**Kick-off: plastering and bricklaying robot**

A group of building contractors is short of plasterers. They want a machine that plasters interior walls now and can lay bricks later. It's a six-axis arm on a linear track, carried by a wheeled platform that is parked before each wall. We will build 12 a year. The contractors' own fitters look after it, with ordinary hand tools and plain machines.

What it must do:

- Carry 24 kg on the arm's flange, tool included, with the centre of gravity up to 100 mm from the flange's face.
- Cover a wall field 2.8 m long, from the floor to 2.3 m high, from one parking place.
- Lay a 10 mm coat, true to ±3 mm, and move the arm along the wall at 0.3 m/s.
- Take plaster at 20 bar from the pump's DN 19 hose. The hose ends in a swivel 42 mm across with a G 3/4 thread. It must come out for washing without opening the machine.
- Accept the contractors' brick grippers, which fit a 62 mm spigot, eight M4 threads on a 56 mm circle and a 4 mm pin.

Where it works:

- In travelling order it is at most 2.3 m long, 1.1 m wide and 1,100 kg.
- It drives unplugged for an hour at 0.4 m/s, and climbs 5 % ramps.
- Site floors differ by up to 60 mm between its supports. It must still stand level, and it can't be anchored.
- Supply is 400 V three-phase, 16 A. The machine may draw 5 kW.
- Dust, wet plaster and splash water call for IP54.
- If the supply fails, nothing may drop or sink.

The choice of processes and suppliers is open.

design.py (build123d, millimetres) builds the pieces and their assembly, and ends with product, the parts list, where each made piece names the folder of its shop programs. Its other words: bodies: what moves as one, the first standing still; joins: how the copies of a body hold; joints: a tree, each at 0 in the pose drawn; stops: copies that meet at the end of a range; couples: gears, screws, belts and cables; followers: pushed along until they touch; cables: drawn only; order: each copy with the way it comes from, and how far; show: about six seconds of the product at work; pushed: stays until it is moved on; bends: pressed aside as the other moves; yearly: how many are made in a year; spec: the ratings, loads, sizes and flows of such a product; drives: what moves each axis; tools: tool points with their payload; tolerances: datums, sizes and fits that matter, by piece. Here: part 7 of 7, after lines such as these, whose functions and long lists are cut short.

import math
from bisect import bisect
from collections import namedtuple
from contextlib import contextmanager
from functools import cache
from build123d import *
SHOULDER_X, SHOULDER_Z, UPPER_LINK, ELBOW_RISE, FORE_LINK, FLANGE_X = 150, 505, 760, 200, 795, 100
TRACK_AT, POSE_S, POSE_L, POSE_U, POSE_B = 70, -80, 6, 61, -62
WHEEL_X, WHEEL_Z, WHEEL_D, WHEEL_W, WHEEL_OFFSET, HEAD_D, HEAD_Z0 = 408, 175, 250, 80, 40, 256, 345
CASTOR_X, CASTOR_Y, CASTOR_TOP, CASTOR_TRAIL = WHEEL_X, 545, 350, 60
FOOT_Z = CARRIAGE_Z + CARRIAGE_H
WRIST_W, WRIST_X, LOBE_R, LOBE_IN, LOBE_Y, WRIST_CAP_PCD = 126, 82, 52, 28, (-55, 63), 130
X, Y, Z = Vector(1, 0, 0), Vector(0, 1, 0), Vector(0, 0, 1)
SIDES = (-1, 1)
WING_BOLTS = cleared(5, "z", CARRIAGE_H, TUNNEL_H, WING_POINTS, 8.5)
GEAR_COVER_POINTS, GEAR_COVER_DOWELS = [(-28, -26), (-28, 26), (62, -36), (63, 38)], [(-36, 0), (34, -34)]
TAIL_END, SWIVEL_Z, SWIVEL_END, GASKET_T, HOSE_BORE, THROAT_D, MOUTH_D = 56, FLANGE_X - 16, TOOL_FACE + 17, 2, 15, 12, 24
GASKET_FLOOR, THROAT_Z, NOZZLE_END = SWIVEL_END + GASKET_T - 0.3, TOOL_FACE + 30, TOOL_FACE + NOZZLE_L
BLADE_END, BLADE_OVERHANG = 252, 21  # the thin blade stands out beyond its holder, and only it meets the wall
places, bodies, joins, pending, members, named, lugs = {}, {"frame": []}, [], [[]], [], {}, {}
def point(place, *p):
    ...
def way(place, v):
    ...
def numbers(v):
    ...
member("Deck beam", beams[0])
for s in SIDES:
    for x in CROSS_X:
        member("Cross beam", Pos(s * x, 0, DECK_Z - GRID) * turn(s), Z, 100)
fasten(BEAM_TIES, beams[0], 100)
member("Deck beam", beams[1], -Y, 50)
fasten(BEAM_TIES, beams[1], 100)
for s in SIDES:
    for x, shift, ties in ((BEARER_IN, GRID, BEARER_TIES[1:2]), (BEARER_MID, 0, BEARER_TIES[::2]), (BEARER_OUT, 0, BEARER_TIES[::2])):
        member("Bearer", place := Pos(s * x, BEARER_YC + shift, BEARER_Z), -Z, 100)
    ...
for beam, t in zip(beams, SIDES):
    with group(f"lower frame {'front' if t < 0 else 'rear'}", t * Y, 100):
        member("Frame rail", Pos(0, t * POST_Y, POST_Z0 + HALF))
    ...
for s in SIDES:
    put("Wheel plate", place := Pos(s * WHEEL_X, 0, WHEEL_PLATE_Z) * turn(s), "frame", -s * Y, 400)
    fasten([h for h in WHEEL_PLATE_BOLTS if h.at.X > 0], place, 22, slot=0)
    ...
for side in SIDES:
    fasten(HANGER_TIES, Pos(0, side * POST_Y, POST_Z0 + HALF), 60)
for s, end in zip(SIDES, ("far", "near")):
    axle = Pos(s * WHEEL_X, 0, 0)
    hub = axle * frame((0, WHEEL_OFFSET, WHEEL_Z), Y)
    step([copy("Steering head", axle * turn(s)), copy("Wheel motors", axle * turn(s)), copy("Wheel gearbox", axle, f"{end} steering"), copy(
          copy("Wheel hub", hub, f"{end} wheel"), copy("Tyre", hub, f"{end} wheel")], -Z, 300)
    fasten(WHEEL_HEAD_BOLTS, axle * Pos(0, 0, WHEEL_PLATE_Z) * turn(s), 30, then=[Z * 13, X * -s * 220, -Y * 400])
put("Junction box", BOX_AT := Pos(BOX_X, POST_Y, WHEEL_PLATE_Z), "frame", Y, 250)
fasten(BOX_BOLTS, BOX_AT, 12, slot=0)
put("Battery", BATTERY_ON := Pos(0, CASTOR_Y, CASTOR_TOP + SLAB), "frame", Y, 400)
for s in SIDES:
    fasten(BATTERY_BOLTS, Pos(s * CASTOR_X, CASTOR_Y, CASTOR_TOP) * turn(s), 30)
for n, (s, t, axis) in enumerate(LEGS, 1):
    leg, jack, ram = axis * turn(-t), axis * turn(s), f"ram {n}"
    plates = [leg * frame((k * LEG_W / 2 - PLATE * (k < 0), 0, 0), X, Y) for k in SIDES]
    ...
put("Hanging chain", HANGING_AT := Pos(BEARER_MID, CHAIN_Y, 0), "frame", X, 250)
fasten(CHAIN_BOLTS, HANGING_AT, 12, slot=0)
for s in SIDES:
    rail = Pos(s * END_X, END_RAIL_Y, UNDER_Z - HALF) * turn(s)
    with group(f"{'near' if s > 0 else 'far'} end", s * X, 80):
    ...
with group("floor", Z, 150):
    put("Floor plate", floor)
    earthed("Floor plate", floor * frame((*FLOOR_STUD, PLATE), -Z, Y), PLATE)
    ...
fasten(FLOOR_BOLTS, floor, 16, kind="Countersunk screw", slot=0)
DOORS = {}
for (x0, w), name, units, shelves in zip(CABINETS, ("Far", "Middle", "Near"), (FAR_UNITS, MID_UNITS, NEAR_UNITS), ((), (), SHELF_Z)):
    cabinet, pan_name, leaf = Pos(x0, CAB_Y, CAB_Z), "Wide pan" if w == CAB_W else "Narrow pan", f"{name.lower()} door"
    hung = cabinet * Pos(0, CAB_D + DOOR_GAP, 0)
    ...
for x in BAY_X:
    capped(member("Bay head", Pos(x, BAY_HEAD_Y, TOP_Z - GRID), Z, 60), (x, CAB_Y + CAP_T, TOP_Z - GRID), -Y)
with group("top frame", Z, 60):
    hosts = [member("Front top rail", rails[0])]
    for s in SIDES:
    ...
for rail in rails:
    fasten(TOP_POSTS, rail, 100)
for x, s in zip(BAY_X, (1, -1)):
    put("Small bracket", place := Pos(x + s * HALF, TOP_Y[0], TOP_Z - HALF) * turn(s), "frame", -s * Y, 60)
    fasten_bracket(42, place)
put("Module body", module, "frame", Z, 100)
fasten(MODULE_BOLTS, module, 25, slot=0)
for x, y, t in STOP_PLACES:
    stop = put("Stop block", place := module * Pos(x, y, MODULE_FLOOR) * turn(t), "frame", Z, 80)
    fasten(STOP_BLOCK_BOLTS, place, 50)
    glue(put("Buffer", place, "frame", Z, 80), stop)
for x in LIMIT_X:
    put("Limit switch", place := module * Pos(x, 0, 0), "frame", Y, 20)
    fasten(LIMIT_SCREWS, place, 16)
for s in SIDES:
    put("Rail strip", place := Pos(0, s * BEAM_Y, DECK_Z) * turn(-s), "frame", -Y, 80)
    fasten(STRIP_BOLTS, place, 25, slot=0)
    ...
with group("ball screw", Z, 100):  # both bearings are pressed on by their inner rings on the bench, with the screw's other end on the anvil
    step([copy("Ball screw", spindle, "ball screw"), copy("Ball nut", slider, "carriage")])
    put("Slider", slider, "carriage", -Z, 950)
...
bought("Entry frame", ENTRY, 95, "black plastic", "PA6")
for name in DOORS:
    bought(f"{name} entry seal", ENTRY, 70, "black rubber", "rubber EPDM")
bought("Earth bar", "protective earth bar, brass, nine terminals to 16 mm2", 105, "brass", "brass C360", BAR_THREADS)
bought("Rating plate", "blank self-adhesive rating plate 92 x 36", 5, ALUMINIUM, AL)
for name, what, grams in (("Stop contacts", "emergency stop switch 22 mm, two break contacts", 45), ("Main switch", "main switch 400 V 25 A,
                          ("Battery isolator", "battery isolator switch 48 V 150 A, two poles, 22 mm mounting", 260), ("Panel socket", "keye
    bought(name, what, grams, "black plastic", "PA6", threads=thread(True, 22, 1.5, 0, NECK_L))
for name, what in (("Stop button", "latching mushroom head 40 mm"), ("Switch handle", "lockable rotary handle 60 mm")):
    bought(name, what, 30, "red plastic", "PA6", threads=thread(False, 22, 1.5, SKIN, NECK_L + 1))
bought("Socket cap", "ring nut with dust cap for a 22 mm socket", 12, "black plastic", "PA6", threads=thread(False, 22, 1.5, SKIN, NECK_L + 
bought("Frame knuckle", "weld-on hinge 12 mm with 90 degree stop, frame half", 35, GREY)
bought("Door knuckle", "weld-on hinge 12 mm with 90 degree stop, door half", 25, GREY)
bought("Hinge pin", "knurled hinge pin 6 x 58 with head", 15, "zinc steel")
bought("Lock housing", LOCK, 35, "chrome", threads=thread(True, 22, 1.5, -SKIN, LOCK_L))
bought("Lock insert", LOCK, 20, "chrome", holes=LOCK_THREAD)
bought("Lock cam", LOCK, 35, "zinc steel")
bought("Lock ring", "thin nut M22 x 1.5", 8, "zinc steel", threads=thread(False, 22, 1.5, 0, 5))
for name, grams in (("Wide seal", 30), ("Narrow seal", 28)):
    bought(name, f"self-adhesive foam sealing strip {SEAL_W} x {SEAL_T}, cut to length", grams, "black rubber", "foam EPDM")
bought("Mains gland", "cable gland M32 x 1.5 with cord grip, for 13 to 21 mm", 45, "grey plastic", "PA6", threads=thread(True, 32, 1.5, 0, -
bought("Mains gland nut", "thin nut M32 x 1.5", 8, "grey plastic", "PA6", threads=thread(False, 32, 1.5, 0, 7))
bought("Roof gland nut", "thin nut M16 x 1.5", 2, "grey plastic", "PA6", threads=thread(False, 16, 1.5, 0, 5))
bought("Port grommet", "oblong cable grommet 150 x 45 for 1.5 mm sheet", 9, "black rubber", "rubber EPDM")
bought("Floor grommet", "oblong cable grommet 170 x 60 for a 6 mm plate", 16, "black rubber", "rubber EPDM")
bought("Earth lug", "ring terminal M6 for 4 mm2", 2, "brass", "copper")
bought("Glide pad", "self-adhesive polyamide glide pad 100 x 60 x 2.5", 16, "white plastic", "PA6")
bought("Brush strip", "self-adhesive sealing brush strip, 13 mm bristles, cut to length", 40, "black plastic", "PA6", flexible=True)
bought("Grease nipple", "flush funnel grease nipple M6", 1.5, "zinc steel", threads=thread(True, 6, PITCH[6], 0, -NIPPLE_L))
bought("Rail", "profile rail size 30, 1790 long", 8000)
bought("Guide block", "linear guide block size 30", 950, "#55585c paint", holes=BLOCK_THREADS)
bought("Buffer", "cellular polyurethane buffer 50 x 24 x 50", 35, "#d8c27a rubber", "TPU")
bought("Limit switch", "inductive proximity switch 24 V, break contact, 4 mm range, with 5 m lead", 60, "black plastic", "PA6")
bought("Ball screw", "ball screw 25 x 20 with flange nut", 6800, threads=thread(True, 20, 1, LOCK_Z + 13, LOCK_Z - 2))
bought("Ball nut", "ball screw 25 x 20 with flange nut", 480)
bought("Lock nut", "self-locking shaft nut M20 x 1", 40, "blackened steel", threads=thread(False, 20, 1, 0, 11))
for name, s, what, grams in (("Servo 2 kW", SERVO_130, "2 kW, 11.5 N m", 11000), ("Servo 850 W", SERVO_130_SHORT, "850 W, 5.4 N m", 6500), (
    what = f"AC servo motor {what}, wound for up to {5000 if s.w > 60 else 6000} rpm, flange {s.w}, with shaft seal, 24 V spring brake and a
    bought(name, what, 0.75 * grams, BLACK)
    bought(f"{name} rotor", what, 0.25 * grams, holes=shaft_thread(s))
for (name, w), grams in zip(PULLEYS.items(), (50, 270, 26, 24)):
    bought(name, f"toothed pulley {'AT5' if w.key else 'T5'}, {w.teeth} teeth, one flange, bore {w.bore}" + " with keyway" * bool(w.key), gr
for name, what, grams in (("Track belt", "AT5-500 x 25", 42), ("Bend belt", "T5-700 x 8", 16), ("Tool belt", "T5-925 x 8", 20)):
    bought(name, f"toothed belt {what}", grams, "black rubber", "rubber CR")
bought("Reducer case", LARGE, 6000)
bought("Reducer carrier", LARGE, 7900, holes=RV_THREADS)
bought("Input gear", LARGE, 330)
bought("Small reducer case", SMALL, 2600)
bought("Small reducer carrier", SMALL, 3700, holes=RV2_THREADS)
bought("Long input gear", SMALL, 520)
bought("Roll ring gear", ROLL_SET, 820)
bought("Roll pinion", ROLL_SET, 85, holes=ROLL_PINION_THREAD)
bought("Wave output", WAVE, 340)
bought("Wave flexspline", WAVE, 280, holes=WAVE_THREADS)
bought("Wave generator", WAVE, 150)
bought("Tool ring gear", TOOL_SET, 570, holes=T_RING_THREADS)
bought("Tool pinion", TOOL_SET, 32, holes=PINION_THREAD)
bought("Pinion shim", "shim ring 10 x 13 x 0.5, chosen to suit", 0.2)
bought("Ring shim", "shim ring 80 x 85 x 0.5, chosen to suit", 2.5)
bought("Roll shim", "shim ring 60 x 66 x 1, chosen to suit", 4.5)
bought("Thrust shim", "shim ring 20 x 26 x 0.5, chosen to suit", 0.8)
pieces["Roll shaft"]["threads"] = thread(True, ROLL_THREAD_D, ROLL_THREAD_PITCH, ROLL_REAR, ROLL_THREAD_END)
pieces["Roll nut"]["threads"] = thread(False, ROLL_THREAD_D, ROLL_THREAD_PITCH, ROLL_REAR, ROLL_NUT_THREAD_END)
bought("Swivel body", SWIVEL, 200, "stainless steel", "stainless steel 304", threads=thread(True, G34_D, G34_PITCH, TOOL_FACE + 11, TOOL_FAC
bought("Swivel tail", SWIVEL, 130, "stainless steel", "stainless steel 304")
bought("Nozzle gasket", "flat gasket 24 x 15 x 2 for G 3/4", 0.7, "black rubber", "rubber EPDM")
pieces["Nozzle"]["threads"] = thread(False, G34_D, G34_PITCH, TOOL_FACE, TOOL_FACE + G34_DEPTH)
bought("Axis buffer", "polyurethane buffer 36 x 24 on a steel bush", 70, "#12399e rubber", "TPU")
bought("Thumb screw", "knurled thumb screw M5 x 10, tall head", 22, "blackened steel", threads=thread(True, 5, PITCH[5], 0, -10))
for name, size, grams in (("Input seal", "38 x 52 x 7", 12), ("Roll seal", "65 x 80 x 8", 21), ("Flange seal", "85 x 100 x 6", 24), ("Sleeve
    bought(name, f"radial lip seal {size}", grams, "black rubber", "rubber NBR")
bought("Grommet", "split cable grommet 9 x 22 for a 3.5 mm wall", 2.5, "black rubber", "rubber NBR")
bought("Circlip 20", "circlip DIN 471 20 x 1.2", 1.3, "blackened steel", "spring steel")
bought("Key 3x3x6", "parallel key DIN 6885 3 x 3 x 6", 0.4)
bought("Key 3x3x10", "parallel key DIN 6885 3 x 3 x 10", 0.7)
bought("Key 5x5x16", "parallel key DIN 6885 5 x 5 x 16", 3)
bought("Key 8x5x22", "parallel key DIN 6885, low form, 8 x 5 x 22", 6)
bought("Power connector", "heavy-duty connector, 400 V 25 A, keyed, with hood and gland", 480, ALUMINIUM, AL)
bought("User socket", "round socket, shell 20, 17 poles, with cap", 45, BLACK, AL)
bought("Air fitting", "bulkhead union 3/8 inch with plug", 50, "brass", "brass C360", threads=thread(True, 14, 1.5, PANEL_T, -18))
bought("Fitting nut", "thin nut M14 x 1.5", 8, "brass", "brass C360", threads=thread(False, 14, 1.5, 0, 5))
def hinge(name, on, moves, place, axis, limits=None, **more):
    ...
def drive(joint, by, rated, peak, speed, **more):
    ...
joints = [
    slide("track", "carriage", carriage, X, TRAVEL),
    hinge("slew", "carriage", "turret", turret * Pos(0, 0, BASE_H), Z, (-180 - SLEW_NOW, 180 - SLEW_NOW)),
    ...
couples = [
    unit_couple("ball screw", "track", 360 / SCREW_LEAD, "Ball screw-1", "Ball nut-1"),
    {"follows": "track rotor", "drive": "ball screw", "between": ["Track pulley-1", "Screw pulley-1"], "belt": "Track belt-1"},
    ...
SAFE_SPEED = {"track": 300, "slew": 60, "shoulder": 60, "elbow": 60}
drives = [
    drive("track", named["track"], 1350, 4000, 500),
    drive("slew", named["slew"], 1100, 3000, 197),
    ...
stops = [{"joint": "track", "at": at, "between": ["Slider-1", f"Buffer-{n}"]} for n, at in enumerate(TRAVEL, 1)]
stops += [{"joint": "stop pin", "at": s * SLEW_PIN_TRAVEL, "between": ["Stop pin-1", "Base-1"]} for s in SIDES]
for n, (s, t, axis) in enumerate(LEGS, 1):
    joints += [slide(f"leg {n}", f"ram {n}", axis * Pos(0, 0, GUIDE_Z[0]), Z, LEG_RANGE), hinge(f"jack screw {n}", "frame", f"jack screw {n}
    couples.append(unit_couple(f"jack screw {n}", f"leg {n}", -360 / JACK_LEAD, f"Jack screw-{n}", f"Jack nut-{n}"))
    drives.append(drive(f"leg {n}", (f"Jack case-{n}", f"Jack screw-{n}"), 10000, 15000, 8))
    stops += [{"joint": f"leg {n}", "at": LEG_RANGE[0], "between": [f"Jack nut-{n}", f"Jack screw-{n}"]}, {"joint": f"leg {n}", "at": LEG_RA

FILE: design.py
for n, (s, end) in enumerate(zip(SIDES, ("far", "near")), 1):
    castor_x = s * CASTOR_X
    joints += [hinge(f"{end} steering", "frame", f"{end} steering", Pos(s * WHEEL_X, 0, HEAD_Z0), Z, (-90, 90)), hinge(f"{end} wheel", f"{end} steering", f"{end} wheel", Pos(s * WHEEL_X, WHEEL_OFFSET, WHEEL_Z), Y),
               hinge(f"{end} castor", "frame", f"{end} castor", Pos(castor_x, CASTOR_Y, CASTOR_TOP - 20), Z), hinge(f"{end} castor wheel", f"{end} castor", f"{end} castor wheel", Pos(castor_x + CASTOR_TRAIL, CASTOR_Y, WHEEL_Z), Y)]
    drives += [drive(f"{end} steering", (f"Steering head-{n}", f"Wheel gearbox-{n}"), 90, 200, 30, brake=False), drive(f"{end} wheel", (f"Wheel gearbox-{n}", f"Wheel hub-{n}"), 85, 200, 230)]
for n, (name, (_, pivot, lock, _)) in enumerate(DOORS.items(), 1):
    leaf, cam = f"{name.lower()} door", f"{name.lower()} lock"
    joints += [hinge(leaf, "frame", leaf, pivot, Z, (-90, 0), after={cam: 90}, holds_by=[f"Lock cam-{n}", f"{name} cabinet-1"]),
               hinge(cam, leaf, cam, lock, Z, (0, 90), holds_by=[f"Lock insert-{n}", f"Lock housing-{n}"])]
    stops += [{"joint": leaf, "at": at, "between": [f"Door knuckle-{2 * n}", f"Frame knuckle-{2 * n}"]} for at in (-90, 0)]
    stops += [{"joint": cam, "at": at, "between": [f"Lock cam-{n}", f"Lock housing-{n}"]} for at in (0, 90)]

ARM_AXES = ("slew", "shoulder", "elbow", "roll", "bend", "tool")
SHOW_SPEED = {**SAFE_SPEED, "roll": 410, "bend": 410, "tool": 410}
WALL_Y, COAT, LIFT_OFF = -1250, 10, 60  # the wall in front of the track; how far from it the blade's edge runs, and how far it lifts off
STROKE_X, STROKE_Z, STROKE_ASIDE, STROKE_STEP = (-450, 350), (1300, 2200), 300, 100


def at_wall(track, aside, height, trail, gap=COAT):
    """The axes' values with the head square to the wall, so far aside of the carriage; trail is the side of the nozzle on which the blade follows."""
    out, link = WALL_Y + gap + BLADE_END, math.hypot(FORE_LINK, ELBOW_RISE)
    r, h = math.hypot(aside, out) - SHOULDER_X, height - FOOT_Z - SHOULDER_Z
    lean = math.atan2(r, h) - math.acos((UPPER_LINK**2 + r * r + h * h - link**2) / (2 * UPPER_LINK * math.hypot(r, h)))
    dip = math.atan2(UPPER_LINK * math.cos(lean) - h, r - UPPER_LINK * math.sin(lean)) + math.atan2(ELBOW_RISE, FORE_LINK)
    slew, lean, dip = map(math.degrees, (math.atan2(out, aside), lean, dip))
    forearm = Rot(0, 0, slew) * Rot(0, dip, 0)
    aim = way(forearm.inverse(), -Y)
    twist, bend = math.degrees(math.atan2(-aim.Y, aim.Z)), -math.degrees(math.acos(aim.X))
    side = way((forearm * Rot(twist, 0, 0) * Rot(0, bend, 0)).inverse(), trail)
    angles = slew - POSE_S, lean - POSE_L, dip - lean - POSE_U, twist, bend - POSE_B, math.degrees(math.atan2(-side.Z, -side.Y))
    return {"track": track, **{axis: round(angle, 2) for axis, angle in zip(ARM_AXES, angles)}}


HEIGHTS, AT_REST = range(STROKE_Z[0], STROKE_Z[1] + 1, STROKE_STEP), dict.fromkeys(("track", *ARM_AXES), 0)
STROKE = [AT_REST, at_wall(STROKE_X[0], 0, STROKE_Z[0], -Z, LIFT_OFF),
          *[at_wall(STROKE_X[0], 0, z, -Z) for z in HEIGHTS], at_wall(STROKE_X[0], 0, STROKE_Z[1], -X),
          *[at_wall(STROKE_X[1], aside, STROKE_Z[1], -X) for aside in range(0, STROKE_ASIDE + 1, STROKE_STEP // 2)],
          *[at_wall(STROKE_X[1], STROKE_ASIDE, z, Z) for z in HEIGHTS[::-1]], at_wall(STROKE_X[1], STROKE_ASIDE, STROKE_Z[0], Z, LIFT_OFF), AT_REST]


def show_move(a, b):
    seconds = max(0.1, *(abs(b[axis] - a[axis]) / speed for axis, speed in SHOW_SPEED.items()))
    return {"move": b, "seconds": round(1.5 * seconds, 2)} if AT_REST in (a, b) else {"move": b, "seconds": round(seconds + 0.005, 2), "steady": True}


# Two round dowels set the gear cover's bearing to the wrist's, so their holes are reamed to a close position, in the set-up that bores the pinion's seat.
tolerances = {name: {"features": [{"at": [x, LOBE_Y[0] + inward * 3, z], "d": 4, "size": "H7", "position": 0.02} for x, z in GEAR_COVER_DOWELS]} for name, inward in (("Wrist body", 1), ("Gear cover", -1))}

product = {
    "name": "Bricklaying and plastering robot",
    "yearly": 12,
    "pieces": pieces,
    "bodies": bodies,
    "joins": joins,
    "tolerances": tolerances,
    "joints": joints,
    "stops": stops,
    "couples": couples,
    "followers": [{"joint": "stop pin", "between": ["Stop pin-1", "Cap screw M12x16-1"], "pushed": True}],
    "bends": [[f"Brush strip-{n}", wing] for n in (1, 2) for wing in ("Slider-1", *[f"Cap screw M5x45-{k}" for k in range(n, len(WING_BOLTS) + 1, 2)])],  # each wing, with the screws in it, parts the bristles
    "drives": drives,
    "tools": [{"on": "Tool flange-1", "at": numbers(point(wrist, FLANGE_X, 0, 0)), "payload_kg": 24}],
    "cables": cables,
    "order": pending[0],
    "show": [show_move(a, b) for a, b in zip(STROKE, STROKE[1:])],
    "spec": {"grams": 977000, "volts": 400, "watts": 5000,
             "flows": [{"of": "plaster", "bar": 20, "in": numbers(point(tool, 0, 0, TAIL_END + 3)), "out": numbers(point(tool, 0, 0, NOZZLE_END - 3)), "bore": 11}]},
}
